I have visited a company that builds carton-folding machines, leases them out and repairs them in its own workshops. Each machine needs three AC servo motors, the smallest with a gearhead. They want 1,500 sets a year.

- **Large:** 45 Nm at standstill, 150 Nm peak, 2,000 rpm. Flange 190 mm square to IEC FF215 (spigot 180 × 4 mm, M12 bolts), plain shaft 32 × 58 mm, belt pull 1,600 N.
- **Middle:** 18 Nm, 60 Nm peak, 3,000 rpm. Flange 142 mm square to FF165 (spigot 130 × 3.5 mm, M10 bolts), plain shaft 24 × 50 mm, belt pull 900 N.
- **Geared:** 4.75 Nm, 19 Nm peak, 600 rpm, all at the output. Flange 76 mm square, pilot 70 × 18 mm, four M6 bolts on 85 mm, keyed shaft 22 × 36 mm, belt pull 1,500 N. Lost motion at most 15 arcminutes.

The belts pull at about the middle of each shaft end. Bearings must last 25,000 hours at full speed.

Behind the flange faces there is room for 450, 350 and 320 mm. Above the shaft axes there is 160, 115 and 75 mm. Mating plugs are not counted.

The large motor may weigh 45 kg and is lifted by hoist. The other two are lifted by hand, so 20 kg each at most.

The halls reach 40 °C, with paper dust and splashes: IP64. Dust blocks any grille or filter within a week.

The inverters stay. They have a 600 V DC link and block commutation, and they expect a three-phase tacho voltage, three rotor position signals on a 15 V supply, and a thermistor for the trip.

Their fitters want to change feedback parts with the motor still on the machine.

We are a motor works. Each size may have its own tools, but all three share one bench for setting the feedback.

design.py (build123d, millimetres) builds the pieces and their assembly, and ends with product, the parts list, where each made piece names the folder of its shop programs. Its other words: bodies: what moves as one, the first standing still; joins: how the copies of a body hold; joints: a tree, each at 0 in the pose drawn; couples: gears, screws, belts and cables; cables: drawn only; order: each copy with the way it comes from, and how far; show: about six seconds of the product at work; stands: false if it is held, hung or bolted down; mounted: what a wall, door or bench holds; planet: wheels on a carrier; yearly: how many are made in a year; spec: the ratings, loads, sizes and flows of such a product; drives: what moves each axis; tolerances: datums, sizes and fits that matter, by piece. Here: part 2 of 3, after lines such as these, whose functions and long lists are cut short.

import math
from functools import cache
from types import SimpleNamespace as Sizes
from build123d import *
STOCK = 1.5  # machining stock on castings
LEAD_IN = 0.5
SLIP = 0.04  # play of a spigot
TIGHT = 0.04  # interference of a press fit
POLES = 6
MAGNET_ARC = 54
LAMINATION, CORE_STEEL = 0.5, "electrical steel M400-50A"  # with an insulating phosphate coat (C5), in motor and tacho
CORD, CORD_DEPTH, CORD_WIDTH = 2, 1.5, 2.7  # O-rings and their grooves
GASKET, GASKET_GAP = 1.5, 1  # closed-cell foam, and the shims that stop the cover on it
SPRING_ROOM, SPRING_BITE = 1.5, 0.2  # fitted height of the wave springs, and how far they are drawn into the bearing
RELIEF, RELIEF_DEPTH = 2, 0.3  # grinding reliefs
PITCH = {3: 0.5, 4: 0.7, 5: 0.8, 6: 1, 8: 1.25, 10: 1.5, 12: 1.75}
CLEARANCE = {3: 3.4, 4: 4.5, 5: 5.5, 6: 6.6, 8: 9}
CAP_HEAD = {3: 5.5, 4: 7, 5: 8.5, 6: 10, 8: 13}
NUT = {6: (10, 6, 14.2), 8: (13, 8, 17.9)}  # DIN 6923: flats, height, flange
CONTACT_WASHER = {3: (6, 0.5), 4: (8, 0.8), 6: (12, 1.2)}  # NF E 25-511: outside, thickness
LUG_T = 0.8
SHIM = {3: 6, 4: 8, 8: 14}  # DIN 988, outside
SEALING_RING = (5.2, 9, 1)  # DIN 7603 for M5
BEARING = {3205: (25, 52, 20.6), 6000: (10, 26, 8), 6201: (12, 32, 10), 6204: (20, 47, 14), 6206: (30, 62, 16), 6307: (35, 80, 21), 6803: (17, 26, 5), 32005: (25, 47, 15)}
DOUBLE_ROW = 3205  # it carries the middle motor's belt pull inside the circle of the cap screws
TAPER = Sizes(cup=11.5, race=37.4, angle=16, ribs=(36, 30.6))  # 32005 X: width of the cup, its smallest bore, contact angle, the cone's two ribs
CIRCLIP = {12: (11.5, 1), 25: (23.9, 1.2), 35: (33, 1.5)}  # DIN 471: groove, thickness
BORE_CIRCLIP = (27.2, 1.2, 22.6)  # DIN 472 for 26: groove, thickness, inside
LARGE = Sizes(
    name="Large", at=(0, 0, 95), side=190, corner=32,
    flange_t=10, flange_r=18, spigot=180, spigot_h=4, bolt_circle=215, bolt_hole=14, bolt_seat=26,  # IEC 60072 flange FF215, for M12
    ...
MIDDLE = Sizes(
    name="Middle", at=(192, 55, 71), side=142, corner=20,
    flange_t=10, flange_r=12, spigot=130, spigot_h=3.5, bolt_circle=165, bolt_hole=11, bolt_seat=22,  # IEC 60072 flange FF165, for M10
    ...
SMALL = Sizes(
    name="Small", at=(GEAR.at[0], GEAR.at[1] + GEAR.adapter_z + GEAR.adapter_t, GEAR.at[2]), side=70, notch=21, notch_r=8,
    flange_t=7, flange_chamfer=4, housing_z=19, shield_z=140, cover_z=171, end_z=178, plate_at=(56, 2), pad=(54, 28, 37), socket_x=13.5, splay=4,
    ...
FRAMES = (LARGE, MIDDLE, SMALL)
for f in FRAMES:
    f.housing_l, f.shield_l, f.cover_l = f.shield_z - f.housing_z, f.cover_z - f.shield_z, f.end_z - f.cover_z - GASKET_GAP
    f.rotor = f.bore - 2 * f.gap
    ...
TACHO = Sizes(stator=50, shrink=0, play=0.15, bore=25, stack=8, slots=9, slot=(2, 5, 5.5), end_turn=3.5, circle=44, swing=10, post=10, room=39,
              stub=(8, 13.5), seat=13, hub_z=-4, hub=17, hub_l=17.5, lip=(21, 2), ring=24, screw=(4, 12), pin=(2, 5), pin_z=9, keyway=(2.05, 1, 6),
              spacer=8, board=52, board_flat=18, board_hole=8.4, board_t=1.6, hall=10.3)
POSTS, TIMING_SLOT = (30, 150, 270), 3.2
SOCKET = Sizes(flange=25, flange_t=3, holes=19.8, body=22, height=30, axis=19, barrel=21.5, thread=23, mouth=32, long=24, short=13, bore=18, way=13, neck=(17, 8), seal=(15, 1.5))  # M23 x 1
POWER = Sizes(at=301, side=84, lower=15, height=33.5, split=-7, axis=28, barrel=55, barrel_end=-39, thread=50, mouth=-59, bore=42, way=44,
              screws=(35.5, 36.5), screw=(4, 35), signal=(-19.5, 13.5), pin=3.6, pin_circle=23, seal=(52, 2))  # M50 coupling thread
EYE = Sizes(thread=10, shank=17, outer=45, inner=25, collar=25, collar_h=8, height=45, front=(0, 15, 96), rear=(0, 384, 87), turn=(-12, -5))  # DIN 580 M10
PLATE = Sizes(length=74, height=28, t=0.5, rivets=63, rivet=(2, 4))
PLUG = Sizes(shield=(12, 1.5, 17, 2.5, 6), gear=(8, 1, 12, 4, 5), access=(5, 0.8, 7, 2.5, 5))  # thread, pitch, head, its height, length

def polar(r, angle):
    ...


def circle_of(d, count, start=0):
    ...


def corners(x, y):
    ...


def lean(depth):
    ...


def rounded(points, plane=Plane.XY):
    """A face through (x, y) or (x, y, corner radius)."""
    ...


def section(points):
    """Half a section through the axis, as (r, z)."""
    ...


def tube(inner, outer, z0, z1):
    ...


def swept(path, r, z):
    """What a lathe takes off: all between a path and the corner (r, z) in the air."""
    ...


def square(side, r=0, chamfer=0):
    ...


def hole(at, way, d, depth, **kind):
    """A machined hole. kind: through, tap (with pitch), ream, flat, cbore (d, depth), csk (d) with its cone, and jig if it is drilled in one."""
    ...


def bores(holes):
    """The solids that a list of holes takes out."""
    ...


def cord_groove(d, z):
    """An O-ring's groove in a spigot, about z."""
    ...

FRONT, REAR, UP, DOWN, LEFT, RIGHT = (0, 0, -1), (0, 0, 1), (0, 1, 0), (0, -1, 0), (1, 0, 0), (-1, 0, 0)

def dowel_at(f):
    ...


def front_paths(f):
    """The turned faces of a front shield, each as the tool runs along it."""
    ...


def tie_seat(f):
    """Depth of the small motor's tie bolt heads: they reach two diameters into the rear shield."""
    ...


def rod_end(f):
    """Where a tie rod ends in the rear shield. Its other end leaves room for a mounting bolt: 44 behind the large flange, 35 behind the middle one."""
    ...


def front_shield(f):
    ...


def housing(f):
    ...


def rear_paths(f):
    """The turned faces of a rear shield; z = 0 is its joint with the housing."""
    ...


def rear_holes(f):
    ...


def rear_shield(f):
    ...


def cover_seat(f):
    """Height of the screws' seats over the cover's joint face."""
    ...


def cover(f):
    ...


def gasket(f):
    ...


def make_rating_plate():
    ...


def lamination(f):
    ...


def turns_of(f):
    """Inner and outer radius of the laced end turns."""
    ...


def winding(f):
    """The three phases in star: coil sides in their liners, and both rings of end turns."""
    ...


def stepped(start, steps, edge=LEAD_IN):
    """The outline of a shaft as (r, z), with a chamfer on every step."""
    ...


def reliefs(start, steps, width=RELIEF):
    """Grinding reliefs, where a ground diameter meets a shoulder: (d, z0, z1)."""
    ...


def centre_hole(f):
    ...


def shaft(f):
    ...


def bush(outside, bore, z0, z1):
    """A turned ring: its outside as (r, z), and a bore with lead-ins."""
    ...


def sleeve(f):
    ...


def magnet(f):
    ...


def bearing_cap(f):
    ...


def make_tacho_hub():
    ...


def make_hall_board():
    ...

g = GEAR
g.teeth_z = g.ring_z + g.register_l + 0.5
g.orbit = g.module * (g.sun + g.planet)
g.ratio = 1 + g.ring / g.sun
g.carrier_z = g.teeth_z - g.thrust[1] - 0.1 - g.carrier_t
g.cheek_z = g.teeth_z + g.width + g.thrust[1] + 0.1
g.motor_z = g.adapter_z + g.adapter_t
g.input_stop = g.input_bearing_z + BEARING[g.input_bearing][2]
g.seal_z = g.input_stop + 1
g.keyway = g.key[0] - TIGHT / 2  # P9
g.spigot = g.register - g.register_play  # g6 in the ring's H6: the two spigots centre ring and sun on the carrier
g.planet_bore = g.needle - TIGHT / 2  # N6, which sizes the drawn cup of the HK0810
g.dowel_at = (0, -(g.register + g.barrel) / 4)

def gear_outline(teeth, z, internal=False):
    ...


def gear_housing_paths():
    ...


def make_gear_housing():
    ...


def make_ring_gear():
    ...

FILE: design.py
def input_paths():
    c, far, register, nose = LEAD_IN, g.side * 0.72, g.spigot / 2, g.input_z - g.register_l
    spigot, end, seal = (g.neck_spigot[0] - SLIP) / 2, g.adapter_z + g.neck_spigot[1], g.input_seal[1] / 2
    seal_end, floor, way = g.seal_z + g.input_seal[2], g.cheek_z + g.cheek_t + 0.6, g.input_way / 2
    seat = BEARING[g.input_bearing][1] / 2 + 0.01
    return Sizes(
        joint=[(g.room / 2 - 5, nose), (register - 0.5, nose), (register, nose + 0.8), (register, g.input_z), (far, g.input_z)],
        front=[(g.room / 2, nose), (g.room / 2, floor), (seat + c, floor), (seat, floor + c), (seat, g.input_stop), (way, g.input_stop), (way, g.seal_z + c)],
        circlip=(BORE_CIRCLIP[0], g.input_bearing_z - BORE_CIRCLIP[1] - 0.1, g.input_bearing_z),
        neck=[(seal - 5, end), (spigot - c, end), (spigot, end - c), (spigot, g.adapter_z), (g.neck / 2 + 1, g.adapter_z)],
        rear=[(g.clamp_room / 2, end), (g.clamp_room / 2, seal_end + c), (seal + c, seal_end + c), (seal, seal_end), (seal, g.seal_z), (way, g.seal_z)],
        cord_z=g.input_z - g.register_l / 2 + 0.3)


@cache
def input_casting():
    nose, end, bore = g.input_z - g.register_l - STOCK, g.adapter_z + g.neck_spigot[1] + STOCK, g.input_way / 2 - 1
    with BuildPart() as case:
        extrude(rounded(square(g.side, 1, g.chamfer), Plane.XY.offset(g.input_z - STOCK)), g.input_t + STOCK, taper=1)
        with BuildSketch(Plane.XY.offset(g.input_z + g.input_t)):
            Circle(g.neck / 2)
        extrude(amount=g.adapter_z + STOCK - g.input_z - g.input_t, taper=1.5)
        revolve(section([(0, nose), (g.register / 2 + STOCK, nose), (g.register / 2 + STOCK + lean(g.input_z - nose), g.input_z), (0, g.input_z)]), Axis.Z)
        revolve(section([(0, g.adapter_z), (g.neck_spigot[0] / 2 + STOCK + lean(end - g.adapter_z), g.adapter_z), (g.neck_spigot[0] / 2 + STOCK, end), (0, end)]), Axis.Z)
        revolve(section([(0, nose), (bore - 1, nose), (bore, end), (0, end)]), Axis.Z, mode=Mode.SUBTRACT)
    return case.part


def input_holes():
    m, (d, pitch, head, _, length), access = g.adapter_screw[0], PLUG.access, (g.clamp_at, -g.neck / 2, g.clamp_mid)
    return [*(hole((x, y, g.input_z), REAR, CLEARANCE[g.tie[0]], g.input_t, through=True) for x, y in corners(g.tie_at, g.tie_at)),
            *(hole((x, y, g.adapter_z), FRONT, m, 9, tap=True) for x, y in circle_of(g.adapter_circle, 4, 45)),
            hole(access, UP, d, g.access_seat + length + 2 * pitch, tap=True, cbore=(head + 0.5, g.access_seat)),
            hole(access, UP, d - pitch, g.neck / 2 - 10, through=True)]  # way for the clamp screw's key, and the thread of its plug


def make_input_housing():
    paths = input_paths()
    with BuildPart() as case:
        add(input_casting())
        revolve(swept(paths.joint, g.side, g.ring_z), Axis.Z, mode=Mode.SUBTRACT)
        revolve(swept(paths.front, 0, g.ring_z), Axis.Z, mode=Mode.SUBTRACT)
        revolve(swept(paths.neck, g.side, g.motor_z), Axis.Z, mode=Mode.SUBTRACT)
        revolve(swept(paths.rear, 0, g.motor_z), Axis.Z, mode=Mode.SUBTRACT)
        revolve(cord_groove(g.register, paths.cord_z), Axis.Z, mode=Mode.SUBTRACT)
        revolve(tube(g.input_way, *paths.circlip), Axis.Z, mode=Mode.SUBTRACT)
        add(bores(input_holes()), mode=Mode.SUBTRACT)
    return case.part


ADAPTER_FLOOR = g.adapter_t - SMALL.spigot_h - 0.5
ADAPTER_HOLES = [*(hole((x, y, g.adapter_t), FRONT, 5, g.adapter_t, tap=True, through=True) for x, y in circle_of(SMALL.bolt_circle, 4, 45)),
                 *(hole((x, y, ADAPTER_FLOOR), FRONT, CLEARANCE[g.adapter_screw[0]], ADAPTER_FLOOR, through=True, csk=9.2) for x, y in circle_of(g.adapter_circle, 4, 45))]


def make_adapter_plate():
    with BuildPart() as plate:
        extrude(rounded(square(g.adapter, 1, g.chamfer)), g.adapter_t)
        revolve(tube(0, g.neck_spigot[0], 0, g.adapter_t), Axis.Z, mode=Mode.SUBTRACT)
        revolve(tube(0, SMALL.spigot + SLIP, ADAPTER_FLOOR, g.adapter_t), Axis.Z, mode=Mode.SUBTRACT)
        add(bores(ADAPTER_HOLES), mode=Mode.SUBTRACT)
    return plate.part


CARRIER_STEPS = [(g.shaft, g.shaft_end - g.shaft_l, True), (g.nut_thread[0], g.bearing_z[0] + 0.5, False), (BEARING[g.bearing][0] + 0.01, g.bearing_z[1] + BEARING[g.bearing][2], True),
                 (31, g.carrier_z, False), (g.carrier, g.carrier_z + g.carrier_t, False)]
THREAD_RELIEF = (g.nut_thread[0] - 2.3, CARRIER_STEPS[1][1] - 3, CARRIER_STEPS[1][1])
CARRIER_GROOVES = [*reliefs(-g.shaft_l, CARRIER_STEPS), THREAD_RELIEF]
KEY_Z = (g.shaft_end - g.shaft_l - g.shaft_l) / 2 - 1


def pin_holes(z, depth):
    return [hole((x, y, z), FRONT, g.pin_end - 0.02, depth, ream=True, through=True, csk=g.pin_end + 0.4) for x, y in circle_of(g.orbit, g.planets)]


CARRIER_HOLES = pin_holes(CARRIER_STEPS[-1][1], CARRIER_STEPS[-1][1] - CARRIER_STEPS[2][1])


def make_output_shaft():
    """The output shaft is also the planet carrier."""
    end = CARRIER_STEPS[-1][1]
    with BuildPart() as carrier:
        revolve(section([(0, -g.shaft_l), *stepped(-g.shaft_l, CARRIER_STEPS), (0, end)]), Axis.Z)
        for d, z0, z1 in CARRIER_GROOVES:
            revolve(tube(d, d + 4, z0, z1), Axis.Z, mode=Mode.SUBTRACT)
        with BuildSketch(Plane((0, g.key[2] - g.shaft / 2, KEY_Z), x_dir=REAR, z_dir=DOWN)):
            SlotOverall(g.key[1], g.keyway)
        extrude(amount=g.key[0], mode=Mode.SUBTRACT)
        add(bores([centre_hole(g), *CARRIER_HOLES]), mode=Mode.SUBTRACT)
    return carrier.part


CHEEK_OUTSIDE = [(g.carrier / 2 - LEAD_IN, 0), (g.carrier / 2, LEAD_IN), (g.carrier / 2, g.cheek_t - LEAD_IN), (g.carrier / 2 - LEAD_IN, g.cheek_t)]


def make_carrier_cheek():
    with BuildPart() as cheek:
        revolve(bush(CHEEK_OUTSIDE, g.cheek_bore, 0, g.cheek_t), Axis.Z)
        add(bores(pin_holes(g.cheek_t, g.cheek_t)), mode=Mode.SUBTRACT)
    return cheek.part


PIN_Z = g.carrier_z + 0.2
PIN_SEAT = g.pin_end + 0.01  # the pressed ends alone hold the pins and the cheek
PIN_STEPS = [(PIN_SEAT, g.carrier_z + g.carrier_t - PIN_Z, True), (g.pin, g.cheek_z - PIN_Z, True), (PIN_SEAT, g.cheek_z + g.cheek_t - 0.2 - PIN_Z, True)]
PIN_GROOVES = reliefs(0, PIN_STEPS, 1)


def make_planet_pin():
    """Its two shoulders stop the presses into carrier and cheek, and so set the planet's end float."""
    with BuildPart() as axle:
        revolve(section([(0, 0), *stepped(0, PIN_STEPS, 0.3), (0, PIN_STEPS[-1][1])]), Axis.Z)
        for d, z0, z1 in PIN_GROOVES:
            revolve(tube(d, d + 4, z0, z1), Axis.Z, mode=Mode.SUBTRACT)
    return axle.part


NUT_L = g.bearing_z[0] + g.pilot_h + 1
NUT_OUTSIDE = [(g.seal[0] / 2 - 0.7, 0), (g.seal[0] / 2, 1), (g.seal[0] / 2, NUT_L - 2), (g.seal[0] / 2 - 2, NUT_L)]
NUT_HOLES = [hole((x, y, 0), REAR, g.nut_holes[0], 3) for x, y in circle_of(g.nut_holes[1] - 0.6, 4, 180 - g.nut_holes[2])]


def make_bearing_nut():
    """It clamps the output bearings' cones on their spacer, and the lip seal runs on it."""
    with BuildPart() as ring:
        revolve(section([*NUT_OUTSIDE, (g.nut_thread[0] / 2, NUT_L), (g.nut_thread[0] / 2, 0)]), Axis.Z)
        add(bores(NUT_HOLES), mode=Mode.SUBTRACT)
    return ring.part


SPACER_L = g.bearing_z[1] - g.bearing_z[0] - BEARING[g.bearing][2]
SPACER_OUTSIDE = [(15, 0), (15, SPACER_L)]


def make_bearing_spacer():
    """It is ground to the length measured on each housing and its two bearings, for 0.02 of preload."""
    with BuildPart() as spacer:
        revolve(bush(SPACER_OUTSIDE, BEARING[g.bearing][0] + 0.1, 0, SPACER_L), Axis.Z)
    return spacer.part


def make_planet():
    r = g.planet_bore / 2
    with BuildPart() as planet:
        extrude(gear_outline(g.planet, 0), g.width)
        revolve(section([(0, 0), (r + LEAD_IN, 0), (r, LEAD_IN), (r, g.width - LEAD_IN), (r + LEAD_IN, g.width), (0, g.width)]), Axis.Z, mode=Mode.SUBTRACT)
    return planet.part


SUN_NECK = g.module * (g.sun - 2.5) - 0.4
SUN_STEPS = [(SUN_NECK, g.input_bearing_z - 1, False), (BEARING[g.input_bearing][0] + 0.01, g.input_stop, True), (g.input_seal[0], g.clamp_z[0], True), (g.clamp, g.clamp_z[1], False)]
SUN_GROOVES = reliefs(g.teeth_z + g.width, SUN_STEPS, 1)
SUN_BORE = hole((0, 0, g.clamp_z[1]), FRONT, SMALL.shaft + 0.02, g.clamp_z[1] - g.motor_z + SMALL.shaft_l + 1, flat=True, csk=SMALL.shaft + 1)
SUN_FLOOR = g.clamp_z[1] - SUN_BORE.depth
SUN_RELIEF = (SUN_BORE.d + 2 * RELIEF_DEPTH, SUN_FLOOR, SUN_FLOOR + RELIEF)  # the bore is ground after hardening, true to the journals
CLAMP_SEAT, CLAMP_POCKET, SLIT_Z = -4, 7.5, g.clamp_z[0]
CLAMP_HOLES = [hole((g.clamp_at, CLAMP_SEAT, g.clamp_mid), UP, CLEARANCE[g.clamp_screw[0]], -CLAMP_SEAT, flat=True),
               hole((g.clamp_at, 0, g.clamp_mid), UP, g.clamp_screw[0], g.clamp / 2, tap=True, through=True)]


def make_sun_gear():
    """The sun, with journals for its own bearing and the input seal, and a slit hub that clamps on the motor shaft."""
    start = g.teeth_z + g.width
    with BuildPart() as sun:
        extrude(gear_outline(g.sun, g.teeth_z), g.width)
        revolve(section([(0, start), (SUN_NECK / 2, start), *stepped(start, SUN_STEPS)[2:], (0, g.clamp_z[1])]), Axis.Z)
        for d, z0, z1 in SUN_GROOVES:
            revolve(tube(d, d + 4, z0, z1), Axis.Z, mode=Mode.SUBTRACT)
        with BuildSketch(Plane((g.clamp / 2, CLAMP_SEAT, g.clamp_mid), x_dir=LEFT, z_dir=DOWN)):  # open seat for the screw's head
            SlotCenterToCenter(g.clamp - 2 * g.clamp_at, CLAMP_POCKET)
        extrude(amount=g.clamp / 2, mode=Mode.SUBTRACT)
        add(bores([SUN_BORE, *CLAMP_HOLES]), mode=Mode.SUBTRACT)
        revolve(tube(0, *SUN_RELIEF), Axis.Z, mode=Mode.SUBTRACT)
        with BuildSketch(Plane.YZ):
            SlotCenterPoint((0, g.clamp_z[1]), (0, SLIT_Z + g.slit / 2), g.slit)
        extrude(amount=g.clamp, mode=Mode.SUBTRACT)
        with Locations((0, 0, SLIT_Z)):
            Box(g.clamp, g.clamp + 2, g.cross_slit, align=(Align.MIN, Align.CENTER, Align.MIN), mode=Mode.SUBTRACT)
    return sun.part


# ---------------------------------------------------------------- the pieces that the three sizes have in common, by name
FRAME = {f.name: f for f in FRAMES}


def make_large_front_shield(): return front_shield(LARGE)
def make_middle_front_shield(): return front_shield(MIDDLE)
def make_small_front_shield(): return front_shield(SMALL)
def make_large_housing(): return housing(LARGE)
def make_middle_housing(): return housing(MIDDLE)
def make_small_housing(): return housing(SMALL)
def make_large_rear_shield(): return rear_shield(LARGE)
def make_middle_rear_shield(): return rear_shield(MIDDLE)
def make_small_rear_shield(): return rear_shield(SMALL)
def make_large_cover(): return cover(LARGE)
def make_middle_cover(): return cover(MIDDLE)
def make_small_cover(): return cover(SMALL)
def make_large_gasket(): return gasket(LARGE)
def make_middle_gasket(): return gasket(MIDDLE)
def make_small_gasket(): return gasket(SMALL)
def make_large_lamination(): return lamination(LARGE)
def make_middle_lamination(): return lamination(MIDDLE)
def make_small_lamination(): return lamination(SMALL)
def make_tacho_lamination(): return lamination(TACHO)
def make_large_shaft(): return shaft(LARGE)
def make_middle_shaft(): return shaft(MIDDLE)
def make_small_shaft(): return shaft(SMALL)
def make_large_rotor_sleeve(): return sleeve(LARGE)
def make_middle_rotor_sleeve(): return sleeve(MIDDLE)
def make_small_rotor_sleeve(): return sleeve(SMALL)
def make_large_bearing_cap(): return bearing_cap(LARGE)
def make_middle_bearing_cap(): return bearing_cap(MIDDLE)
def make_small_bearing_cap(): return bearing_cap(SMALL)


# ---------------------------------------------------------------- bought parts
def turned(points):
    with BuildPart() as part:
        revolve(section(points), Axis.Z)
    return part.part


def ring(inner, outer, height, z=0):
    return turned([(inner / 2, z), (outer / 2, z), (outer / 2, z + height), (inner / 2, z + height)])


@cache
def screw(m, length, kind="cap"):
    """cap: ISO 4762, pan: ISO 7045, cheese: ISO 1207, sunk: ISO 10642."""
    head, h = {"cap": (CAP_HEAD[m], m), "pan": (5.6 if m == 3 else 2 * m, round(0.78 * m, 1) + 0.1 * (m == 3)), "cheese": (CAP_HEAD[m], 0.66 * m), "sunk": (2.24 * m, 0)}[kind]
    c, edge = min(0.12 * m, 0.6), 0.2 * head if kind == "pan" else 0.08 * m
    top = [(m / 2, (m - head) / 2), (head / 2, 0), (0, 0)] if kind == "sunk" else [(m / 2, 0), (head / 2, 0), (head / 2, h, edge), (0, h)]
    with BuildPart() as bolt:
        revolve(section([(0, -length), (m / 2 - c, -length), (m / 2, c - length), *top]), Axis.Z)
        with BuildSketch(Plane.XY.offset(h)):
            if kind == "cheese":
                Rectangle(head + 1, 1.2)
            elif kind == "pan":
                Rectangle(m, 0.25 * m)
                Rectangle(0.25 * m, m)
            else:
                RegularPolygon((0.8 if kind == "cap" else 0.625) * m / 2, 6, major_radius=False)
        extrude(amount=-0.55 * (h or 0.8 * m), mode=Mode.SUBTRACT)
    return bolt.part


def nut(m):
    flats, h, flange = NUT[m]
    with BuildPart() as hexagon:
        with BuildSketch():
            RegularPolygon(flats / 2, 6, major_radius=False)
        extrude(amount=h)
        revolve(section([(m / 2, 0), (flats / 2, 0), (0.6 * flats, 0.15 * h), (0.6 * flats, 0.85 * h), (flats / 2, h), (m / 2, h)]), Axis.Z, mode=Mode.INTERSECT)
        revolve(section([(m / 2, 0), (flange / 2, 0), (flange / 2, 1.1), (m / 2, 0.45 * h)]), Axis.Z)
    return hexagon.part


def pin(d, length, z=0):
    c = min(0.1 * d, 0.6)
    return turned([(0, z), (d / 2 - c, z), (d / 2, z + c), (d / 2, z + length - c), (d / 2 - c, z + length), (0, z + length)])


def bearing_ring(number, inner):
    """The outer ring is drawn with its shields and its rows of balls, which run in the inner ring's grooves."""
    d, outer, width = BEARING[number]
    r, c, ball = (d + 0.32 * (outer - d)) / 2, 0.3, 0.03 * outer
    rows = (width / 4, 3 * width / 4) if number == DOUBLE_ROW else (width / 2,)
    race = lambda r: [p for mid in rows for p in ((r, mid - 2 * ball), (r - ball, mid - ball), (r - ball, mid + ball), (r, mid + 2 * ball))]
    if inner:
        return turned([(d / 2 + c, 0), (r, 0), *race(r), (r, width), (d / 2 + c, width), (d / 2, width - c), (d / 2, c)])
    return turned([(r + 0.03, 0), (outer / 2 - c, 0), (outer / 2, c), (outer / 2, width - c), (outer / 2 - c, width), (r + 0.03, width), *race(r + 0.03)[::-1]])


def taper_ring(cone):
    """The cone, with its rollers drawn as a closed ring, or the cup; z = 0 is the cone's wide face."""
    (d, outer, width), c = BEARING[g.bearing], 0.3
    start, race = width - TAPER.cup, lambda z: TAPER.race / 2 + (width - z) * math.tan(math.radians(TAPER.angle))
    if cone:
        (wide, narrow), end = (rib / 2 for rib in TAPER.ribs), width - 1
        return turned([(d / 2 + c, 0), (wide, 0), (wide, 2), (race(start) - 0.03, start), (race(end) - 0.03, end), (narrow, end), (narrow, width), (d / 2 + c, width), (d / 2, width - c), (d / 2, c)])
    return turned([(race(start), start), (outer / 2 - c, start), (outer / 2, start + c), (outer / 2, width - c), (outer / 2 - c, width), (race(width), width)])


def lip_seal(d, outer, width):
    r, o = d / 2, (outer + TIGHT) / 2
    return turned([(r + 0.4, 0), (o, 0), (o, width - 0.6), (o - 0.5, width), (o - 1.4, width), (o - 1.4, 1.4), (r + 1.6, 1.4), (r + 1.8, width - 0.6), (r + 0.5, width - 0.6), (r - 0.2, width - 1.8), (r + 0.4, width - 3)])


def o_ring(d, cord=CORD):
    with BuildPart() as torus:
        Torus((d + cord) / 2, cord / 2)
    return torus.part


def circlip(d):
    groove, t = CIRCLIP[d]
    with BuildPart() as clip:
        revolve(tube(groove, groove + 0.16 * d + 2, 0, t), Axis.Z, 340)
    return clip.part


def bore_circlip():
    groove, t, inside = BORE_CIRCLIP
    with BuildPart() as clip:
        revolve(tube(inside, groove, 0, t), Axis.Z, 330)
    return clip.part


def spring_sizes(f):
    outer = BEARING[f.rear_bearing][1]
    return round(outer * 0.82, 1), outer - 0.8


def wave_spring(f):
    """It presses the rear bearing's outer ring: 150, 80 and 28 N on the three frames."""
    (t, waves, _), (inner, outer) = f.spring, spring_sizes(f)
    swing = (SPRING_ROOM + SPRING_BITE - t) / 2
    rim = lambda r: Edge.make_spline([(*polar(r, a), swing * (1 + math.cos(math.radians(waves * a))) - SPRING_BITE) for a in range(0, 360, 15)], periodic=True)
    with BuildPart() as spring:
        add(Solid.extrude(Face.make_surface_from_curves(rim(inner / 2), rim(outer / 2)), (0, 0, t)))
    return spring.part


def grommet(f):
    """It lines a window in the rear shield's web."""
    r, (wall, lip) = f.windows[0][2] / 2, f.grommet
    return turned([(r - wall, -1), (r + lip, -1), (r + lip, 0), (r, 0), (r, f.web), (r + lip, f.web), (r + lip, f.web + 1), (r - wall, f.web + 1)])


def shim(f):
    m = f.cover_screw[0]
    return ring(m + 0.1, SHIM[m], GASKET_GAP)


def earth_lug(m):
    with BuildPart() as lug:
        with BuildSketch():
            Circle(m)
            Rectangle(m, 2.6 * m, align=(Align.CENTER, Align.MIN))
            Circle(m / 2 + 0.15, mode=Mode.SUBTRACT)
        extrude(amount=LUG_T)
        with Locations((0, 1.5 * m, 0)):
            Box(m, 1.1 * m, m, align=(Align.CENTER, Align.MIN, Align.MIN))
    return lug.part


def contact_washer(f):
    """A toothed conical spring washer, drawn as it is pressed flat: it keeps the earth screw tight."""
    m = f.earth_screw[0]
    return ring(m + 0.1, *CONTACT_WASHER[m], LUG_T)


def thermistor():
    with BuildPart() as bead:
        Box(3, 7, 2, align=(Align.CENTER, Align.CENTER, Align.MIN))
        fillet(bead.edges().filter_by(Axis.Z), 1.2)
    return bead.part


def drive_rivet():
    d, length = PLATE.rivet
    return turned([(0, -length), (d / 2 - 0.3, -length), (d / 2 - 0.03, 0.6 - length), (d / 2 - 0.03, 0), (d * 0.9, 0), (d * 0.9, 1.3, 1.2), (0, 1.3)])


def screw_plug(sizes, slotted):
    d, _, head, height, length = sizes
    with BuildPart() as plug:
        revolve(section([(0, -length), (d / 2 - 0.6, -length), (d / 2, 0.6 - length), (d / 2, 0), (head / 2, 0), (head / 2, height, 0.6), (0, height)]), Axis.Z)
        with BuildSketch(Plane.XY.offset(height)):
            if slotted:
                Rectangle(head + 1, 1.6, rotation=50)
            else:
                RegularPolygon(d / 4, 6, major_radius=False)
        extrude(amount=-1.5 if slotted else -3.5, mode=Mode.SUBTRACT)
    return plug.part


def lifting_eye():
    e, wire = EYE, (EYE.outer - EYE.inner) / 4
    with BuildPart() as eye:
        revolve(section([(0, -e.shank), (e.thread / 2 - 0.8, -e.shank), (e.thread / 2, 0.8 - e.shank), (e.thread / 2, 0), (e.collar / 2, 0), (e.collar / 2, e.collar_h - 3, 1.5), (e.collar / 4, e.collar_h + 1), (0, e.collar_h + 1)]), Axis.Z)
        with Locations((0, 0, e.height - e.outer / 2 + 0.5)):
            Torus(e.outer / 2 - wire, wire, rotation=(90, 0, 0))
    return eye.part


def shaft_key():
    with BuildPart() as key:
        with BuildSketch():
            SlotOverall(g.key[1], g.key[0])
        extrude(amount=g.key[0])
        chamfer(key.edges().filter_by(Plane.XY), 0.3)
    return key.part


def along_x(points, height):
    """A round body about a socket's barrel."""
    return Plane((0, 0, height), z_dir=(1, 0, 0)) * turned(points)


def socket_foot():
    """The flange of an M23 receptacle; it stands on z = 0, and the angled body swivels on its neck."""
    s = SOCKET
    with BuildPart() as foot:
        extrude(rounded(square(s.flange, 2.6)), s.flange_t)
        revolve(tube(0, s.neck[0], s.flange_t, s.neck[1]), Axis.Z)
        revolve(tube(0, s.way, 0, s.axis), Axis.Z, mode=Mode.SUBTRACT)
        revolve(tube(s.seal[0], s.seal[0] + 4, 0, 0.75 * s.seal[1]), Axis.Z, mode=Mode.SUBTRACT)
        add(bores([hole((x, y, 0), REAR, 3.2, s.flange_t, through=True) for x, y in corners(s.holes / 2, s.holes / 2)]), mode=Mode.SUBTRACT)
    return foot.part


def socket_body(reach):
    """The angled body of an M23 receptacle; its mouth looks along +x."""
    s = SOCKET
    with BuildPart() as body:
        with BuildSketch(Plane.XY.offset(s.flange_t)):
            RegularPolygon(s.body / 2, 8, major_radius=False, rotation=22.5)
        extrude(amount=s.height - s.flange_t)
        chamfer(body.edges().group_by(Axis.Z)[-1], 0.8)
        add(along_x([(0, 0), (s.barrel / 2, 0), (s.barrel / 2, reach), (0, reach)], s.axis))
        add(along_x([(0, -5), (s.bore / 2 - 2, -5), (s.bore / 2, 0), (s.bore / 2, reach), (0, reach)], s.axis), mode=Mode.SUBTRACT)
        revolve(section([(0, 0), (s.neck[0] / 2, 0), (s.neck[0] / 2, s.neck[1]), (s.way / 2, s.neck[1]), (s.way / 2, s.axis), (0, s.axis)]), Axis.Z, mode=Mode.SUBTRACT)
    return body.part


def socket_sleeve(reach):
    s, r = SOCKET, SOCKET.thread / 2
    with BuildPart() as sleeve_:
        add(along_x([(s.bore / 2, reach), (r, reach), (r, s.mouth - 2), (r - 0.8, s.mouth - 1.2), (r - 0.8, s.mouth), (r - 1.8, s.mouth), (r - 1.8, s.mouth - 7), (s.bore / 2, s.mouth - 7)], s.axis))
    return sleeve_.part


def contacts(poles):
    return circle_of(9.5, 6) if poles == 6 else circle_of(12, 9) + circle_of(4.4, 3)


def socket_insert(poles):
    s = SOCKET
    with BuildPart() as insert:
        add(along_x([(0, s.short - 1), (s.bore / 2, s.short - 1), (s.bore / 2, s.long), (0, s.long)], s.axis))
        with BuildSketch(Plane((s.long, 0, s.axis), z_dir=(1, 0, 0))):
            with Locations(contacts(poles)):
                Circle(1 if poles == 6 else 0.5)
        extrude(amount=6)
    return insert.part


def power_round(points):
    """A round body about the large socket's barrel; it runs toward -x."""
    return Plane((0, POWER.axis, 0), z_dir=RIGHT) * turned(points)


def power_screws():
    x, z = POWER.screws
    return [(u, v) for u in (-x, 0, x) for v in (-z, z)]


def signal_threads():
    x, y = POWER.signal
    return [hole((x + u, y + v, -POWER.side / 2), REAR, 3, 6.5, tap=True) for u, v in corners(SOCKET.holes / 2, SOCKET.holes / 2)]


def power_shell(hood):
    """The large power receptacle, standing on y = 0: its base, or the hood with the barrel."""
    p, h = POWER, POWER.side / 2
    with BuildPart() as shell:
        for x0, x1, y0, y1 in [(p.split, h, p.lower, p.height)] if hood else [(-h, h, 0, p.lower), (-h, p.split, p.lower, p.height)]:
            with Locations(((x0 + x1) / 2, (y0 + y1) / 2, 0)):
                Box(x1 - x0, y1 - y0, p.side)
        chamfer(shell.edges().filter_by(Axis.Y).filter_by(lambda e: abs(e.center().X) > h - 1), 1)
        barrel = power_round([(0, -h), (p.barrel / 2, -h, 1.5), (p.barrel / 2, -p.barrel_end, 2), (0, -p.barrel_end)])
        upper = barrel.split(Plane((0, p.lower, 0), z_dir=UP), Keep.TOP)
        add(upper, mode=Mode.ADD if hood else Mode.SUBTRACT)
        if hood:  # groove behind the barrel's end ring
            r, z = p.barrel / 2, -p.barrel_end - 5
            add(power_round([(r + 0.2, z - 1), (r + 0.2, z + 1), (r - 0.8, z)]), mode=Mode.SUBTRACT)
        add(power_round([(0, 4 - h), (p.bore / 2, 4 - h), (p.bore / 2, h), (0, h)]), mode=Mode.SUBTRACT)
        add(power_round([(0, -p.barrel_end), (p.thread / 2 + 0.5, -p.barrel_end), (p.thread / 2 + 0.5, h), (0, h)]), mode=Mode.SUBTRACT)
        holes = [hole((x, p.height, z), DOWN, CLEARANCE[4], p.height, through=True, cbore=(8, 4.5)) for x, z in power_screws()]
        if not hood:
            holes += [hole((0, 0, 0), UP, p.way, p.axis, flat=True), hole((*p.signal, -h), REAR, SOCKET.way, h - 5, flat=True), *signal_threads()]
            add(Plane.ZX * ring(p.seal[0], p.seal[0] + 2 * CORD_WIDTH, CORD_DEPTH), mode=Mode.SUBTRACT)
        else:
            holes.append(hole((*p.signal, -h), REAR, SOCKET.way, h - 5, flat=True))
        add(bores(holes), mode=Mode.SUBTRACT)
    return shell.part


def power_sleeve():
    p, r, start, end = POWER, POWER.thread / 2, -POWER.barrel_end, -POWER.mouth
    with BuildPart() as sleeve_:
        add(power_round([(p.bore / 2, start), (r, start), (r, end - 6), (r - 1.2, end - 5), (r - 1.2, end - 0.6), (r - 1.8, end), (p.bore / 2 + 0.6, end), (p.bore / 2, end - 0.6)]))
        with Locations(Plane((p.mouth, p.axis, 0), z_dir=RIGHT)):
            with PolarLocations(r - 3, 4, 20):
                Box(8, 3, 3, mode=Mode.SUBTRACT)
    return sleeve_.part


POWER_FACE = -POWER.barrel_end + 3


def power_insert():
    with BuildPart() as insert:
        add(power_round([(0, 24), (POWER.bore / 2, 24), (POWER.bore / 2, -POWER.mouth - 8), (POWER.bore / 2 - 1, -POWER.mouth - 8), (POWER.bore / 2 - 1, POWER_FACE), (0, POWER_FACE)]))
    return insert.part


def power_pin():
    r = POWER.pin / 2
    return turned([(0, 0), (r, 0), (r, 13, r - 0.2), (0, 13)])


# ---------------------------------------------------------------- where everything stands
def stand(f):
    return Plane(f.at, x_dir=(-1, 0, 0), z_dir=(0, 1, 0)).location


def at(f, z=0, x=0, y=0, way=REAR, turn=0, x_dir=None):
    """A place on a motor; the piece's own z points along way."""
    return stand(f) * Plane((x, y, z), x_dir=x_dir or ((0, 0, 1) if way[0] else (1, 0, 0)), z_dir=way).location * Rot(0, 0, turn)


def each(f, points, z, way=REAR):
    return [at(f, z, x, y, way) for x, y in points]


def tacho_z(f):
    return f.shield_z + f.tacho_z


def board_z(f):
    return tacho_z(f) + TACHO.stack + TACHO.spacer


def plate_place(f):
    return at(f, f.plate_at[0], -f.side / 2, f.plate_at[1], RIGHT)


def earth_place(f):
    return at(f, f.shield_z + f.earth_z, *f.earth_at, turn=f.earth_turn)


def earth_screw_place(f):
    return earth_place(f) * Pos(0, 0, LUG_T + CONTACT_WASHER[f.earth_screw[0]][1])


def stator_pin_places(f):
    return [at(f, z, 0, -f.side / 2, UP) for z in f.pins_z]


def grommet_places(f):
    return [at(f, f.shield_z, x, y) for x, y, _ in f.windows]


def thermistor_place(f):
    return at(f, f.stack_z + f.stack + f.end_turn, *polar(sum(turns_of(f)) / 2, f.ptc), turn=f.ptc)


def magnet_places(f):
    return [at(f, f.stack_z + k * f.stack / f.segments, turn=360 * pole / POLES - MAGNET_ARC / 2 + (k - (f.segments - 1) / 2) * f.stagger)
            for k in range(f.segments) for pole in range(POLES)]


def sheets(f):
    return round(f.stack / LAMINATION)


def lamination_places(f):
    return [at(f, f.stack_z + k * LAMINATION) for k in range(sheets(f))]


POST_POINTS = [polar(TACHO.circle / 2, a) for a in POSTS]
POWER_PLACE = at(LARGE, POWER.at, 0, LARGE.pad[2])
SOCKETS = [Sizes(motor=motor, foot=place, body=place * Rot(0, 0, swivel), reach=reach, poles=poles) for motor, place, swivel, reach, poles in (  # reach: of the painted barrel
    (LARGE, at(LARGE, POWER.at - POWER.side / 2, POWER.signal[0], LARGE.pad[2] + POWER.signal[1], FRONT, x_dir=RIGHT), 0, SOCKET.long, 12),
    (MIDDLE, at(MIDDLE, MIDDLE.power_at[1], MIDDLE.power_at[0], MIDDLE.side / 2, UP, x_dir=RIGHT), 0, SOCKET.short, 6),
    (MIDDLE, at(MIDDLE, MIDDLE.signal_at[1], MIDDLE.signal_at[0], MIDDLE.pad[2], UP, x_dir=RIGHT), 0, SOCKET.short, 12),
    # the small motor's two are swivelled apart, so that plugs of 28 go on side by side
    (SMALL, at(SMALL, SMALL.shield_z + SMALL.pad[1] / 2, SMALL.socket_x, SMALL.pad[2], UP, x_dir=REAR), SMALL.splay, SOCKET.long, 6),
    (SMALL, at(SMALL, SMALL.shield_z + SMALL.pad[1] / 2, -SMALL.socket_x, SMALL.pad[2], UP, x_dir=REAR), -SMALL.splay, SOCKET.long, 12))]
OUTPUT_BEARINGS = [at(g, g.bearing_z[0]), at(g, g.bearing_z[1] + BEARING[g.bearing][2], way=FRONT)]  # back to back
PLANET_POINTS = circle_of(g.orbit, g.planets)
L, M, S = FRAMES


def copies(places, piece):
    return [place * piece for place in places]


if __name__ == "__main__":
    rating_plate = make_rating_plate()
    assembly = Compound(children=[
        at(L) * make_large_front_shield(),  # Large front shield-1
        at(L, L.housing_z) * make_large_housing(),  # Large housing-1
        at(L, L.shield_z) * make_large_rear_shield(),  # Large rear shield-1
        at(L, L.cover_z - (GASKET - GASKET_GAP) / 2) * make_large_gasket(),  # Large gasket-1
        *copies(each(L, corners(*L.tie_at), L.cover_z), shim(L)),  # Large cover shim
        at(L, L.cover_z + GASKET_GAP) * make_large_cover(),  # Large cover-1
        *copies(lamination_places(L), make_large_lamination()),  # Large lamination
        *copies(stator_pin_places(L), pin(*L.stator_pin)),  # Large stator pin
        at(L, L.stack_z) * winding(L),  # Large winding-1
        at(L) * make_large_shaft(),  # Large shaft-1
        at(L, L.stack_z) * make_large_rotor_sleeve(),  # Large rotor sleeve-1
        *copies(magnet_places(L), magnet(L)),  # Large magnet
        at(L, L.stack_z) * ring(L.rotor - 2 * L.band, L.rotor, L.stack),  # Large rotor band-1
        at(L, L.cap_z) * make_large_bearing_cap(),  # Large bearing cap-1
        *copies(each(L, circle_of(L.cap_circle, 4, L.cap_angle), L.cap_seat, FRONT), screw(*L.cap_screw)),  # Large cap screw
        at(L, L.front_z) * bearing_ring(L.front_bearing, True),  # Large front bearing inner-1
        at(L, L.front_z) * bearing_ring(L.front_bearing, False),  # Large front bearing outer-1
        at(L, L.front_z, way=FRONT) * circlip(BEARING[L.front_bearing][0]),  # Large circlip-1
        at(L, L.shield_z + L.rear_z) * bearing_ring(L.rear_bearing, True),  # Large rear bearing inner-1
        at(L, L.shield_z + L.rear_z) * bearing_ring(L.rear_bearing, False),  # Large rear bearing outer-1
        at(L, L.shield_z + rear_paths(L).floor - SPRING_ROOM) * wave_spring(L),  # Large wave spring-1
        at(L, L.hub_z + 0.5) * lip_seal(BEARING[L.front_bearing][0], *L.seal),  # Large shaft seal-1
        *copies([at(L, front_paths(L).cord_z), at(L, L.shield_z + rear_paths(L).cord_z)], o_ring(L.stator - 2 * CORD_DEPTH)),  # Large O-ring
        *copies([at(L, z - L.dowel[1] / 2 + s, *dowel_at(L)) for z, s in ((L.housing_z, 1), (L.shield_z, -1))], pin(*L.dowel)),  # Large dowel
        *copies(each(L, corners(*L.tie_at), rod_end(L)), pin(L.tie, L.tie_l, -L.tie_l)),  # Large tie rod
        *copies(each(L, corners(*L.tie_at), L.nut_z, FRONT), nut(L.tie)),  # Large tie nut
        *copies(each(L, corners(*L.tie_at), L.cover_z + GASKET_GAP + cover_seat(L)), screw(*L.cover_screw)),  # Large cover screw
        *copies(grommet_places(L), grommet(L)),  # Large grommet
        earth_place(L) * earth_lug(L.earth_screw[0]),  # Large earth lug-1
        earth_place(L) * contact_washer(L),  # Large earth washer-1
        earth_screw_place(L) * screw(*L.earth_screw),  # Large earth screw-1
        POWER_PLACE * power_shell(False),  # Power socket base-1
        POWER_PLACE * power_shell(True),  # Power socket hood-1
        POWER_PLACE * power_sleeve(),  # Power socket sleeve-1
        POWER_PLACE * power_insert(),  # Power socket insert-1
        *copies([POWER_PLACE * Plane((-POWER_FACE, POWER.axis + y, z), z_dir=RIGHT).location for y, z in circle_of(POWER.pin_circle, 5, 10) + [(0, 0)]], power_pin()),  # Power socket pin
        POWER_PLACE * Plane.ZX.offset(CORD_DEPTH / 2).location * o_ring(POWER.seal[0]),  # Power socket seal-1
        *copies([at(L, POWER.at + z, x, L.pad[2] + POWER.height - 4.5, UP) for x, z in power_screws()], screw(*POWER.screw)),  # Power socket screw
        *copies([at(L, z, x, y, UP, turn) for (x, z, y), turn in zip((EYE.front, EYE.rear), EYE.turn)], lifting_eye()),  # Lifting eye
        at(M) * make_middle_front_shield(),  # Middle front shield-1
        at(M, M.housing_z) * make_middle_housing(),  # Middle housing-1
        at(M, M.shield_z) * make_middle_rear_shield(),  # Middle rear shield-1
        at(M, M.cover_z - (GASKET - GASKET_GAP) / 2) * make_middle_gasket(),  # Middle gasket-1
        *copies(each(M, corners(*M.tie_at), M.cover_z), shim(M)),  # Middle cover shim
        at(M, M.cover_z + GASKET_GAP) * make_middle_cover(),  # Middle cover-1
        *copies(lamination_places(M), make_middle_lamination()),  # Middle lamination
        *copies(stator_pin_places(M), pin(*M.stator_pin)),  # Middle stator pin
        at(M, M.stack_z) * winding(M),  # Middle winding-1
        at(M) * make_middle_shaft(),  # Middle shaft-1
        at(M, M.stack_z) * make_middle_rotor_sleeve(),  # Middle rotor sleeve-1
        *copies(magnet_places(M), magnet(M)),  # Middle magnet
        at(M, M.stack_z) * ring(M.rotor - 2 * M.band, M.rotor, M.stack),  # Middle rotor band-1
        at(M, M.cap_z) * make_middle_bearing_cap(),  # Middle bearing cap-1
        *copies(each(M, circle_of(M.cap_circle, 4, M.cap_angle), M.cap_seat, FRONT), screw(*M.cap_screw, "cheese")),  # Middle cap screw
        at(M, M.front_z) * bearing_ring(M.front_bearing, True),  # Middle front bearing inner-1
        at(M, M.front_z) * bearing_ring(M.front_bearing, False),  # Middle front bearing outer-1
        at(M, M.front_z, way=FRONT) * circlip(BEARING[M.front_bearing][0]),  # Middle circlip-1
        at(M, M.shield_z + M.rear_z) * bearing_ring(M.rear_bearing, True),  # Middle rear bearing inner-1
        at(M, M.shield_z + M.rear_z) * bearing_ring(M.rear_bearing, False),  # Middle rear bearing outer-1
        at(M, M.shield_z + rear_paths(M).floor - SPRING_ROOM) * wave_spring(M),  # Middle wave spring-1
        at(M, M.hub_z + 0.5) * lip_seal(BEARING[M.front_bearing][0], *M.seal),  # Middle shaft seal-1

        *copies([at(M, front_paths(M).cord_z), at(M, M.shield_z + rear_paths(M).cord_z)], o_ring(M.stator - 2 * CORD_DEPTH)),  # Middle O-ring
        *copies([at(M, z - M.dowel[1] / 2 + s, *dowel_at(M)) for z, s in ((M.housing_z, 1), (M.shield_z, -1))], pin(*M.dowel)),  # Middle dowel
        *copies(each(M, corners(*M.tie_at), rod_end(M)), pin(M.tie, M.tie_l, -M.tie_l)),  # Middle tie rod
        *copies(each(M, corners(*M.tie_at), M.nut_z, FRONT), nut(M.tie)),  # Middle tie nut
        *copies(each(M, corners(*M.tie_at), M.cover_z + GASKET_GAP + cover_seat(M)), screw(*M.cover_screw)),  # Middle cover screw
        *copies(grommet_places(M), grommet(M)),  # Middle grommet
        earth_place(M) * earth_lug(M.earth_screw[0]),  # Middle earth lug-1
        earth_place(M) * contact_washer(M),  # Middle earth washer-1
        earth_screw_place(M) * screw(*M.earth_screw),  # Middle earth screw-1
        at(M, M.shield_z + M.plug_z, 1 - M.side / 2, 0, RIGHT) * screw_plug(PLUG.shield, True),  # Shield plug-1
        at(S) * make_small_front_shield(),  # Small front shield-1
        at(S, S.housing_z) * make_small_housing(),  # Small housing-1
        at(S, S.shield_z) * make_small_rear_shield(),  # Small rear shield-1
        at(S, S.cover_z - (GASKET - GASKET_GAP) / 2) * make_small_gasket(),  # Small gasket-1
        *copies(each(S, corners(*S.tie_at), S.cover_z), shim(S)),  # Small cover shim
        at(S, S.cover_z + GASKET_GAP) * make_small_cover(),  # Small cover-1
        *copies(lamination_places(S), make_small_lamination()),  # Small lamination
        *copies(stator_pin_places(S), pin(*S.stator_pin)),  # Small stator pin
        at(S, S.stack_z) * winding(S),  # Small winding-1
        at(S) * make_small_shaft(),  # Small shaft-1
        at(S, S.stack_z) * make_small_rotor_sleeve(),  # Small rotor sleeve-1
        *copies(magnet_places(S), magnet(S)),  # Small magnet
        at(S, S.stack_z) * ring(S.rotor - 2 * S.band, S.rotor, S.stack),  # Small rotor band-1
        at(S, S.cap_z) * make_small_bearing_cap(),  # Small bearing cap-1
        *copies(each(S, circle_of(S.cap_circle, 4, S.cap_angle), S.cap_seat, FRONT), screw(*S.cap_screw)),  # Small cap screw
        at(S, S.front_z) * bearing_ring(S.front_bearing, True),  # Small front bearing inner-1
        at(S, S.front_z) * bearing_ring(S.front_bearing, False),  # Small front bearing outer-1
        at(S, S.front_z, way=FRONT) * circlip(BEARING[S.front_bearing][0]),  # Small circlip-1
        at(S, S.shield_z + S.rear_z) * bearing_ring(S.rear_bearing, True),  # Small rear bearing inner-1
        at(S, S.shield_z + S.rear_z) * bearing_ring(S.rear_bearing, False),  # Small rear bearing outer-1
        at(S, S.shield_z + rear_paths(S).floor - SPRING_ROOM) * wave_spring(S),  # Small wave spring-1
        at(S, S.hub_z + 0.5) * lip_seal(BEARING[S.front_bearing][0], *S.seal),  # Small shaft seal-1
        *copies([at(S, front_paths(S).cord_z), at(S, S.shield_z + rear_paths(S).cord_z)], o_ring(S.stator - 2 * CORD_DEPTH)),  # Small O-ring
        *copies([at(S, z - S.dowel[1] / 2 + s, *dowel_at(S)) for z, s in ((S.housing_z, 1), (S.shield_z, -1))], pin(*S.dowel)),  # Small dowel
        *copies(each(S, corners(*S.tie_at), tie_seat(S), FRONT), screw(S.tie, S.tie_l)),  # Small tie bolt
        *copies(each(S, corners(*S.tie_at), S.cover_z + GASKET_GAP + cover_seat(S)), screw(*S.cover_screw)),  # Small cover screw
        *copies(grommet_places(S), grommet(S)),  # Small grommet
        earth_place(S) * earth_lug(S.earth_screw[0]),  # Small earth lug-1
        earth_place(S) * contact_washer(S),  # Small earth washer-1
        earth_screw_place(S) * screw(*S.earth_screw),  # Small earth screw-1
        *copies([plate_place(L), plate_place(M)], rating_plate),  # Dark rating plate
        plate_place(S) * rating_plate,  # Bright rating plate-1
        *copies([plate_place(f) * Pos(s * PLATE.rivets / 2, 0, PLATE.t) for f in FRAMES for s in (-1, 1)], drive_rivet()),  # Drive rivet
        *copies([place for f in (L, M) for place in each(f, circle_of(f.cap_circle, 4, f.cap_angle), f.cap_seat)], ring(*SEALING_RING)),  # Sealing ring
        *copies(map(thermistor_place, FRAMES), thermistor()),  # Thermistor
        *copies([at(f, tacho_z(f) + TACHO.hub_z) for f in FRAMES], make_tacho_hub()),  # Tacho hub
        *copies([at(f, tacho_z(f) + TACHO.hub_z + TACHO.pin_z, 0, TACHO.stub[0] / 2 - TACHO.keyway[1] + 0.15, UP) for f in FRAMES], pin(*TACHO.pin)),  # Tacho pin
        *copies([at(f, tacho_z(f) + TACHO.hub_z + TACHO.lip[1]) for f in FRAMES], ring(TACHO.hub + 0.06, TACHO.ring, TACHO.hub_l - TACHO.lip[1])),  # Tacho magnet
        *copies([at(f, tacho_z(f) + TACHO.hub_z + TACHO.hub_l) for f in FRAMES], screw(*TACHO.screw)),  # Tacho screw
        *copies([at(f, tacho_z(f) + k * LAMINATION) for f in FRAMES for k in range(sheets(TACHO))], make_tacho_lamination()),  # Tacho lamination
        *copies([at(f, tacho_z(f)) for f in FRAMES], winding(TACHO)),  # Tacho winding
        *copies([place for f in FRAMES for place in each(f, POST_POINTS, tacho_z(f) + TACHO.stack)], ring(3.2, 6, TACHO.spacer)),  # Board spacer
        *copies([at(f, board_z(f)) for f in FRAMES], make_hall_board()),  # Hall board
        *copies([place for f in FRAMES for place in each(f, POST_POINTS, board_z(f) + TACHO.board_t)], screw(3, 22, "pan")),  # Board screw
        *copies([s.foot for s in SOCKETS], socket_foot()),  # Socket foot
        *copies([s.body for s in SOCKETS if s.reach == SOCKET.long], socket_body(SOCKET.long)),  # Socket body
        *copies([s.body for s in SOCKETS if s.reach == SOCKET.long], socket_sleeve(SOCKET.long)),  # Socket sleeve
        *copies([s.body for s in SOCKETS if s.reach == SOCKET.short], socket_body(SOCKET.short)),  # Short socket body
        *copies([s.body for s in SOCKETS if s.reach == SOCKET.short], socket_sleeve(SOCKET.short)),  # Long socket sleeve
        *copies([s.body for s in SOCKETS if s.poles == 6], socket_insert(6)),  # Power insert
        *copies([s.body for s in SOCKETS if s.poles == 12], socket_insert(12)),  # Signal insert
        *copies([s.foot * Pos(0, 0, 0.375 * SOCKET.seal[1]) for s in SOCKETS], o_ring(*SOCKET.seal)),  # Socket seal
        *copies([s.foot * Pos(x, y, SOCKET.flange_t) for s in SOCKETS for x, y in corners(SOCKET.holes / 2, SOCKET.holes / 2)], screw(3, 8, "pan")),  # Socket screw
        at(g) * make_gear_housing(),  # Gear housing-1
        at(g) * make_ring_gear(),  # Ring gear-1
        at(g) * make_input_housing(),  # Input housing-1
        at(g, g.adapter_z) * make_adapter_plate(),  # Adapter plate-1
        at(g) * make_output_shaft(),  # Output shaft-1
        at(g, KEY_Z, 0, g.key[2] - g.shaft / 2, DOWN, x_dir=REAR) * shaft_key(),  # Output key-1
        at(g, g.bearing_z[0] - NUT_L) * make_bearing_nut(),  # Bearing nut-1
        at(g, g.bearing_z[1] - SPACER_L) * make_bearing_spacer(),  # Bearing spacer-1
        *copies(OUTPUT_BEARINGS, taper_ring(True)),  # Output bearing inner
        *copies(OUTPUT_BEARINGS, taper_ring(False)),  # Output bearing outer
        at(g, g.input_bearing_z) * bearing_ring(g.input_bearing, True),  # Input bearing inner-1
        at(g, g.input_bearing_z) * bearing_ring(g.input_bearing, False),  # Input bearing outer-1
        at(g, g.input_bearing_z, way=FRONT) * bore_circlip(),  # Input circlip-1
        at(g, 0.5 - g.pilot_h) * lip_seal(*g.seal),  # Output seal-1
        at(g, g.seal_z + g.input_seal[2], way=FRONT) * lip_seal(*g.input_seal),  # Input seal-1
        *copies(each(g, PLANET_POINTS, PIN_Z), make_planet_pin()),  # Planet pin
        *copies([at(g, g.teeth_z, x, y, turn=360 * k / g.planets) for k, (x, y) in enumerate(PLANET_POINTS)], make_planet()),  # Planet
        *copies(each(g, PLANET_POINTS, g.teeth_z), ring(g.pin + g.needle_play, g.needle, g.width)),  # Needle bearing
        *copies([place for z in (g.carrier_z + g.carrier_t, g.cheek_z - g.thrust[1]) for place in each(g, PLANET_POINTS, z)], ring(g.pin + 0.1, *g.thrust)),  # Thrust washer
        at(g, g.cheek_z) * make_carrier_cheek(),  # Carrier cheek-1
        at(g) * make_sun_gear(),  # Sun gear-1
        at(g, g.clamp_mid, g.clamp_at, CLAMP_SEAT, DOWN) * screw(*g.clamp_screw),  # Clamp screw-1
        *copies([at(g, gear_housing_paths().cord_z), at(g, input_paths().cord_z)], o_ring(g.register - 2 * CORD_DEPTH)),  # Gear O-ring
        at(g, g.ring_z - g.dowel[1] / 2 - 1, *g.dowel_at) * pin(*g.dowel),  # Ring dowel-1
        *copies(each(g, corners(g.tie_at, g.tie_at), g.input_z + g.input_t), screw(*g.tie)),  # Gear tie screw
        *copies(each(g, circle_of(g.adapter_circle, 4, 45), g.adapter_z + ADAPTER_FLOOR - 0.1), screw(*g.adapter_screw, "sunk")),  # Adapter screw
        *copies(each(S, circle_of(S.bolt_circle, 4, 45), S.flange_t), screw(5, 14)),  # Motor screw
        at(g, g.plug_z, PLUG.gear[3] - g.barrel / 2, 0, RIGHT) * screw_plug(PLUG.gear, False),  # Oil plug-1
        at(g, g.clamp_mid, g.clamp_at, g.access_seat - g.neck / 2, DOWN) * screw_plug(PLUG.access, False),  # Sealing plug-1
    ])


# ---------------------------------------------------------------- the product
BLUE, BRIGHT, STEEL = "#1f3f5c paint", "aluminium", "steel"
AHEAD, BEHIND, ABOVE, BELOW, ASIDE = [0, -1, 0], [0, 1, 0], [0, 0, 1], [0, 0, -1], [1, 0, 0]


def made(name, material, finish, **more):
    return {name: {"folder": name.lower().replace(" ", "_"), "material": material, "finish": finish, **more}}


def bought(name, what, **more):
    return {name: {"bought": what, **more}}


def thread(d, length, pitch=None):
    return [{"male": True, "d": d, "pitch": pitch or PITCH[d], "from": [0, 0, 0], "to": [0, 0, -length]}]


def tapped(holes):
    return [{"male": False, "d": h.d, "pitch": h.pitch, "from": list(h.at), "to": [a + w * h.depth for a, w in zip(h.at, h.way)]} for h in holes if h.tap]


def bearing_pair(name, number):
    """The motors' bearings are sealed and greased for life, with C3 clearance."""
    (d, outer, width), grams = BEARING[number], {DOUBLE_ROW: 180, 6206: 200, 6307: 460}
    kind = "double-row angular contact" if number == DOUBLE_ROW else "deep-groove"
    return {f"{name} {part}": {"bought": f"BEARING {number}"} if number not in grams else
            {"bought": f"{kind} ball bearing {number}-2RS C3, {d} x {outer} x {width}", "material": "bearing steel 100Cr6", "finish": STEEL, "grams": round(share * grams[number])}
            for part, share in (("inner", 0.3), ("outer", 0.7))}


def seal_named(d, outer, width):
    return f"radial shaft seal DIN 3760 {d} x {outer} x {width}"


# standstill torque and peak (N m), speed (rpm), standstill current (A), grams of winding, one magnet and band
RATING = {"Large": (45, 150, 2000, 27, 3600, 63, 42), "Middle": (18, 60, 3000, 16, 1700, 42, 26), "Small": (1, 4, 3000, 1.2, 270, 5, 4)}


def motor_pieces(f):
    n, d = f.name, BEARING[f.front_bearing][0]
    torque, _, _, amps, copper, pole, band = RATING[n]
    cap = {"bought": f"ISO4762 M{f.cap_screw[0]}x{f.cap_screw[1]}"}
    if f is MIDDLE:
        cap = {"bought": f"slotted cheese head screw ISO 1207 M{f.cap_screw[0]}x{f.cap_screw[1]}", "material": "steel", "finish": "zinc steel", "grams": 7, "threads": thread(*f.cap_screw)}
    if f is SMALL:
        ties = bought(f"{n} tie bolt", f"motor through bolt M{f.tie} x {f.tie_l}, 8.8, socket head", material="steel", finish="zinc steel",
                      threads=[{**thread(f.tie, f.tie_l)[0], "from": [0, 0, 12 - f.tie_l]}])
    else:
        ties = bought(f"{n} tie rod", f"ROD M{f.tie}x{f.tie_l}", finish=BLUE)  # class 8.8
        ties |= bought(f"{n} tie nut", f"hexagon flange nut DIN 6923 M{f.tie}", material="steel", finish=BLUE, threads=tapped([hole((0, 0, 0), REAR, f.tie, NUT[f.tie][1], tap=True)]))
    # the two ribbed shields are painted blue all over but for the flange's face and recess
    return (made(f"{n} front shield", "aluminium A356", BLUE) if f is SMALL else made(f"{n} front shield", "aluminium A356", BRIGHT, inside=BLUE)) | ties | {f"{n} cap screw": cap} | {
        **made(f"{n} housing", "aluminium 6063-T6", BLUE), **made(f"{n} rear shield", "aluminium A356", BLUE, threads=tapped(rear_holes(f))), **made(f"{n} cover", "aluminium A356", BLUE),
        **made(f"{n} gasket", "foam", "black rubber"), **made(f"{n} lamination", CORE_STEEL, STEEL), **made(f"{n} shaft", "steel C45", STEEL),
        **made(f"{n} rotor sleeve", "steel C45", STEEL), **made(f"{n} bearing cap", "aluminium 6061-T6", BRIGHT),
        **bought(f"{n} winding", f"enamelled copper wire, class F, in slot liners: motor stator winding, 3 phases, 600 V, {amps} A, {torque} Nm", material="copper", finish="copper", grams=copper),
        **bought(f"{n} magnet", f"samarium-cobalt arc magnet for motor rotors, R{f.sleeve / 2:g} x {f.magnet} x {f.stack / f.segments:g}", material="samarium-cobalt", finish="dark grey paint", grams=pole),
        **bought(f"{n} rotor band", "glass-fibre banding tape with epoxy, wound", material="glass fibre", finish="#c9b36a plastic", grams=band),
        **bearing_pair(f"{n} front bearing", f.front_bearing), **bearing_pair(f"{n} rear bearing", f.rear_bearing),
        **bought(f"{n} circlip", f"circlip DIN 471 {d} x {CIRCLIP[d][1]}", material="spring steel", finish="blackened steel", flexible=True),
        **bought(f"{n} wave spring", f"wave spring washer for bearing {f.rear_bearing}, {spring_sizes(f)[0]:g} x {spring_sizes(f)[1]:g} x {f.spring[0]}, {f.spring[1]} waves, free height {f.spring[2]}",
                 material="spring steel", finish="blackened steel", flexible=True),
        **bought(f"{n} shaft seal", seal_named(d, *f.seal), material="rubber FKM", finish=STEEL if f is LARGE else "black rubber"),
        **bought(f"{n} O-ring", f"ORING {f.stator - 2 * CORD_DEPTH:g}x{CORD}"), **bought(f"{n} dowel", f"ISO2338 {f.dowel[0]}x{f.dowel[1]}"),
        **bought(f"{n} cover screw", f"ISO4762 M{f.cover_screw[0]}x{f.cover_screw[1]}", finish="blackened steel"),
        **bought(f"{n} cover shim", f"shim washer DIN 988 {f.cover_screw[0]} x {SHIM[f.cover_screw[0]]} x {GASKET_GAP}", material="steel", finish=STEEL),
        **bought(f"{n} stator pin", f"ISO2338 {f.stator_pin[0]}x{f.stator_pin[1]}"),
        **bought(f"{n} grommet", f"rubber grommet for a hole of {f.windows[0][2]} in a wall of {f.web}", material="silicone", finish="black rubber"),
        **bought(f"{n} earth lug", f"crimp ring terminal DIN 46234 M{f.earth_screw[0]}", material="copper", finish="tin"),
        **bought(f"{n} earth washer", f"toothed conical contact washer NF E 25-511 for M{f.earth_screw[0]}", material="spring steel", finish="zinc steel"),
        **bought(f"{n} earth screw", f"ISO4762 M{f.earth_screw[0]}x{f.earth_screw[1]}")}


M23, M23_SHORT, M50 = "angled receptacle housing M23, IP67", "angled receptacle housing M23 with long sleeve, IP67", "angled power receptacle M50, 6 poles, 630 V 70 A, IP67"
pieces = motor_pieces(L) | motor_pieces(M) | motor_pieces(S) | {
    **bought("Power socket base", M50, material="aluminium", finish=BLUE, grams=190, threads=tapped(signal_threads())),
    **bought("Power socket hood", M50, material="aluminium", finish=BLUE, grams=230), **bought("Power socket sleeve", M50, material="brass", finish="nickel", grams=80),
    **bought("Power socket insert", M50, material="PA6-GF30 V0", finish="black plastic", grams=35), **bought("Power socket pin", M50, material="brass", finish="silver"),
    **bought("Power socket seal", f"ORING {POWER.seal[0]}x{CORD}"), **bought("Power socket screw", f"ISO4762 M{POWER.screw[0]}x{POWER.screw[1]}", finish="blackened steel"),
    **bought("Lifting eye", "eye bolt DIN 580 M10", material="steel", finish=BLUE, grams=110, threads=thread(EYE.thread, EYE.shank)),
    **bought("Shield plug", "slotted screw plug M12x1.5 with seal", material="brass", finish=BLUE, grams=10, threads=thread(PLUG.shield[0], PLUG.shield[4], PLUG.shield[1])),
    "Dark rating plate": {"folder": "rating_plate", "material": "aluminium 5052-H32", "finish": "#2b3138 paint"},
    "Bright rating plate": {"folder": "rating_plate", "material": "aluminium 5052-H32", "finish": BRIGHT},
    **bought("Drive rivet", "round head grooved pin ISO 8746 2 x 4", material="steel", finish="zinc steel"),
    **bought("Sealing ring", "sealing ring DIN 7603 A 5 x 9 x 1", material="aluminium", finish=BRIGHT),
    **bought("Thermistor", "PTC thermistor DIN 44081, 155 C", material="ceramic", finish="#d8d2c0 plastic"),
    **made("Tacho hub", "free-cutting steel 11SMnPb30", STEEL), **made("Tacho lamination", CORE_STEEL, STEEL), **made("Hall board", "FR4", "green plastic"),
    **bought("Tacho magnet", f"ring magnet {TACHO.ring} x {TACHO.hub} x {TACHO.hub_l - TACHO.lip[1]}, 6 poles", material="samarium-cobalt", finish="dark grey paint", grams=29),
    **bought("Tacho winding", "enamelled copper wire 0.14, wound in 3 phases", material="copper", finish="copper", grams=13),
    **bought("Tacho screw", f"ISO4762 M{TACHO.screw[0]}x{TACHO.screw[1]}"), **bought("Tacho pin", f"ISO2338 {TACHO.pin[0]}x{TACHO.pin[1]}"), **bought("Board screw", "ISO7045 M3x22"),
    **bought("Board spacer", f"spacer sleeve 3.2 x 6 x {TACHO.spacer}", material="brass", finish="brass"),
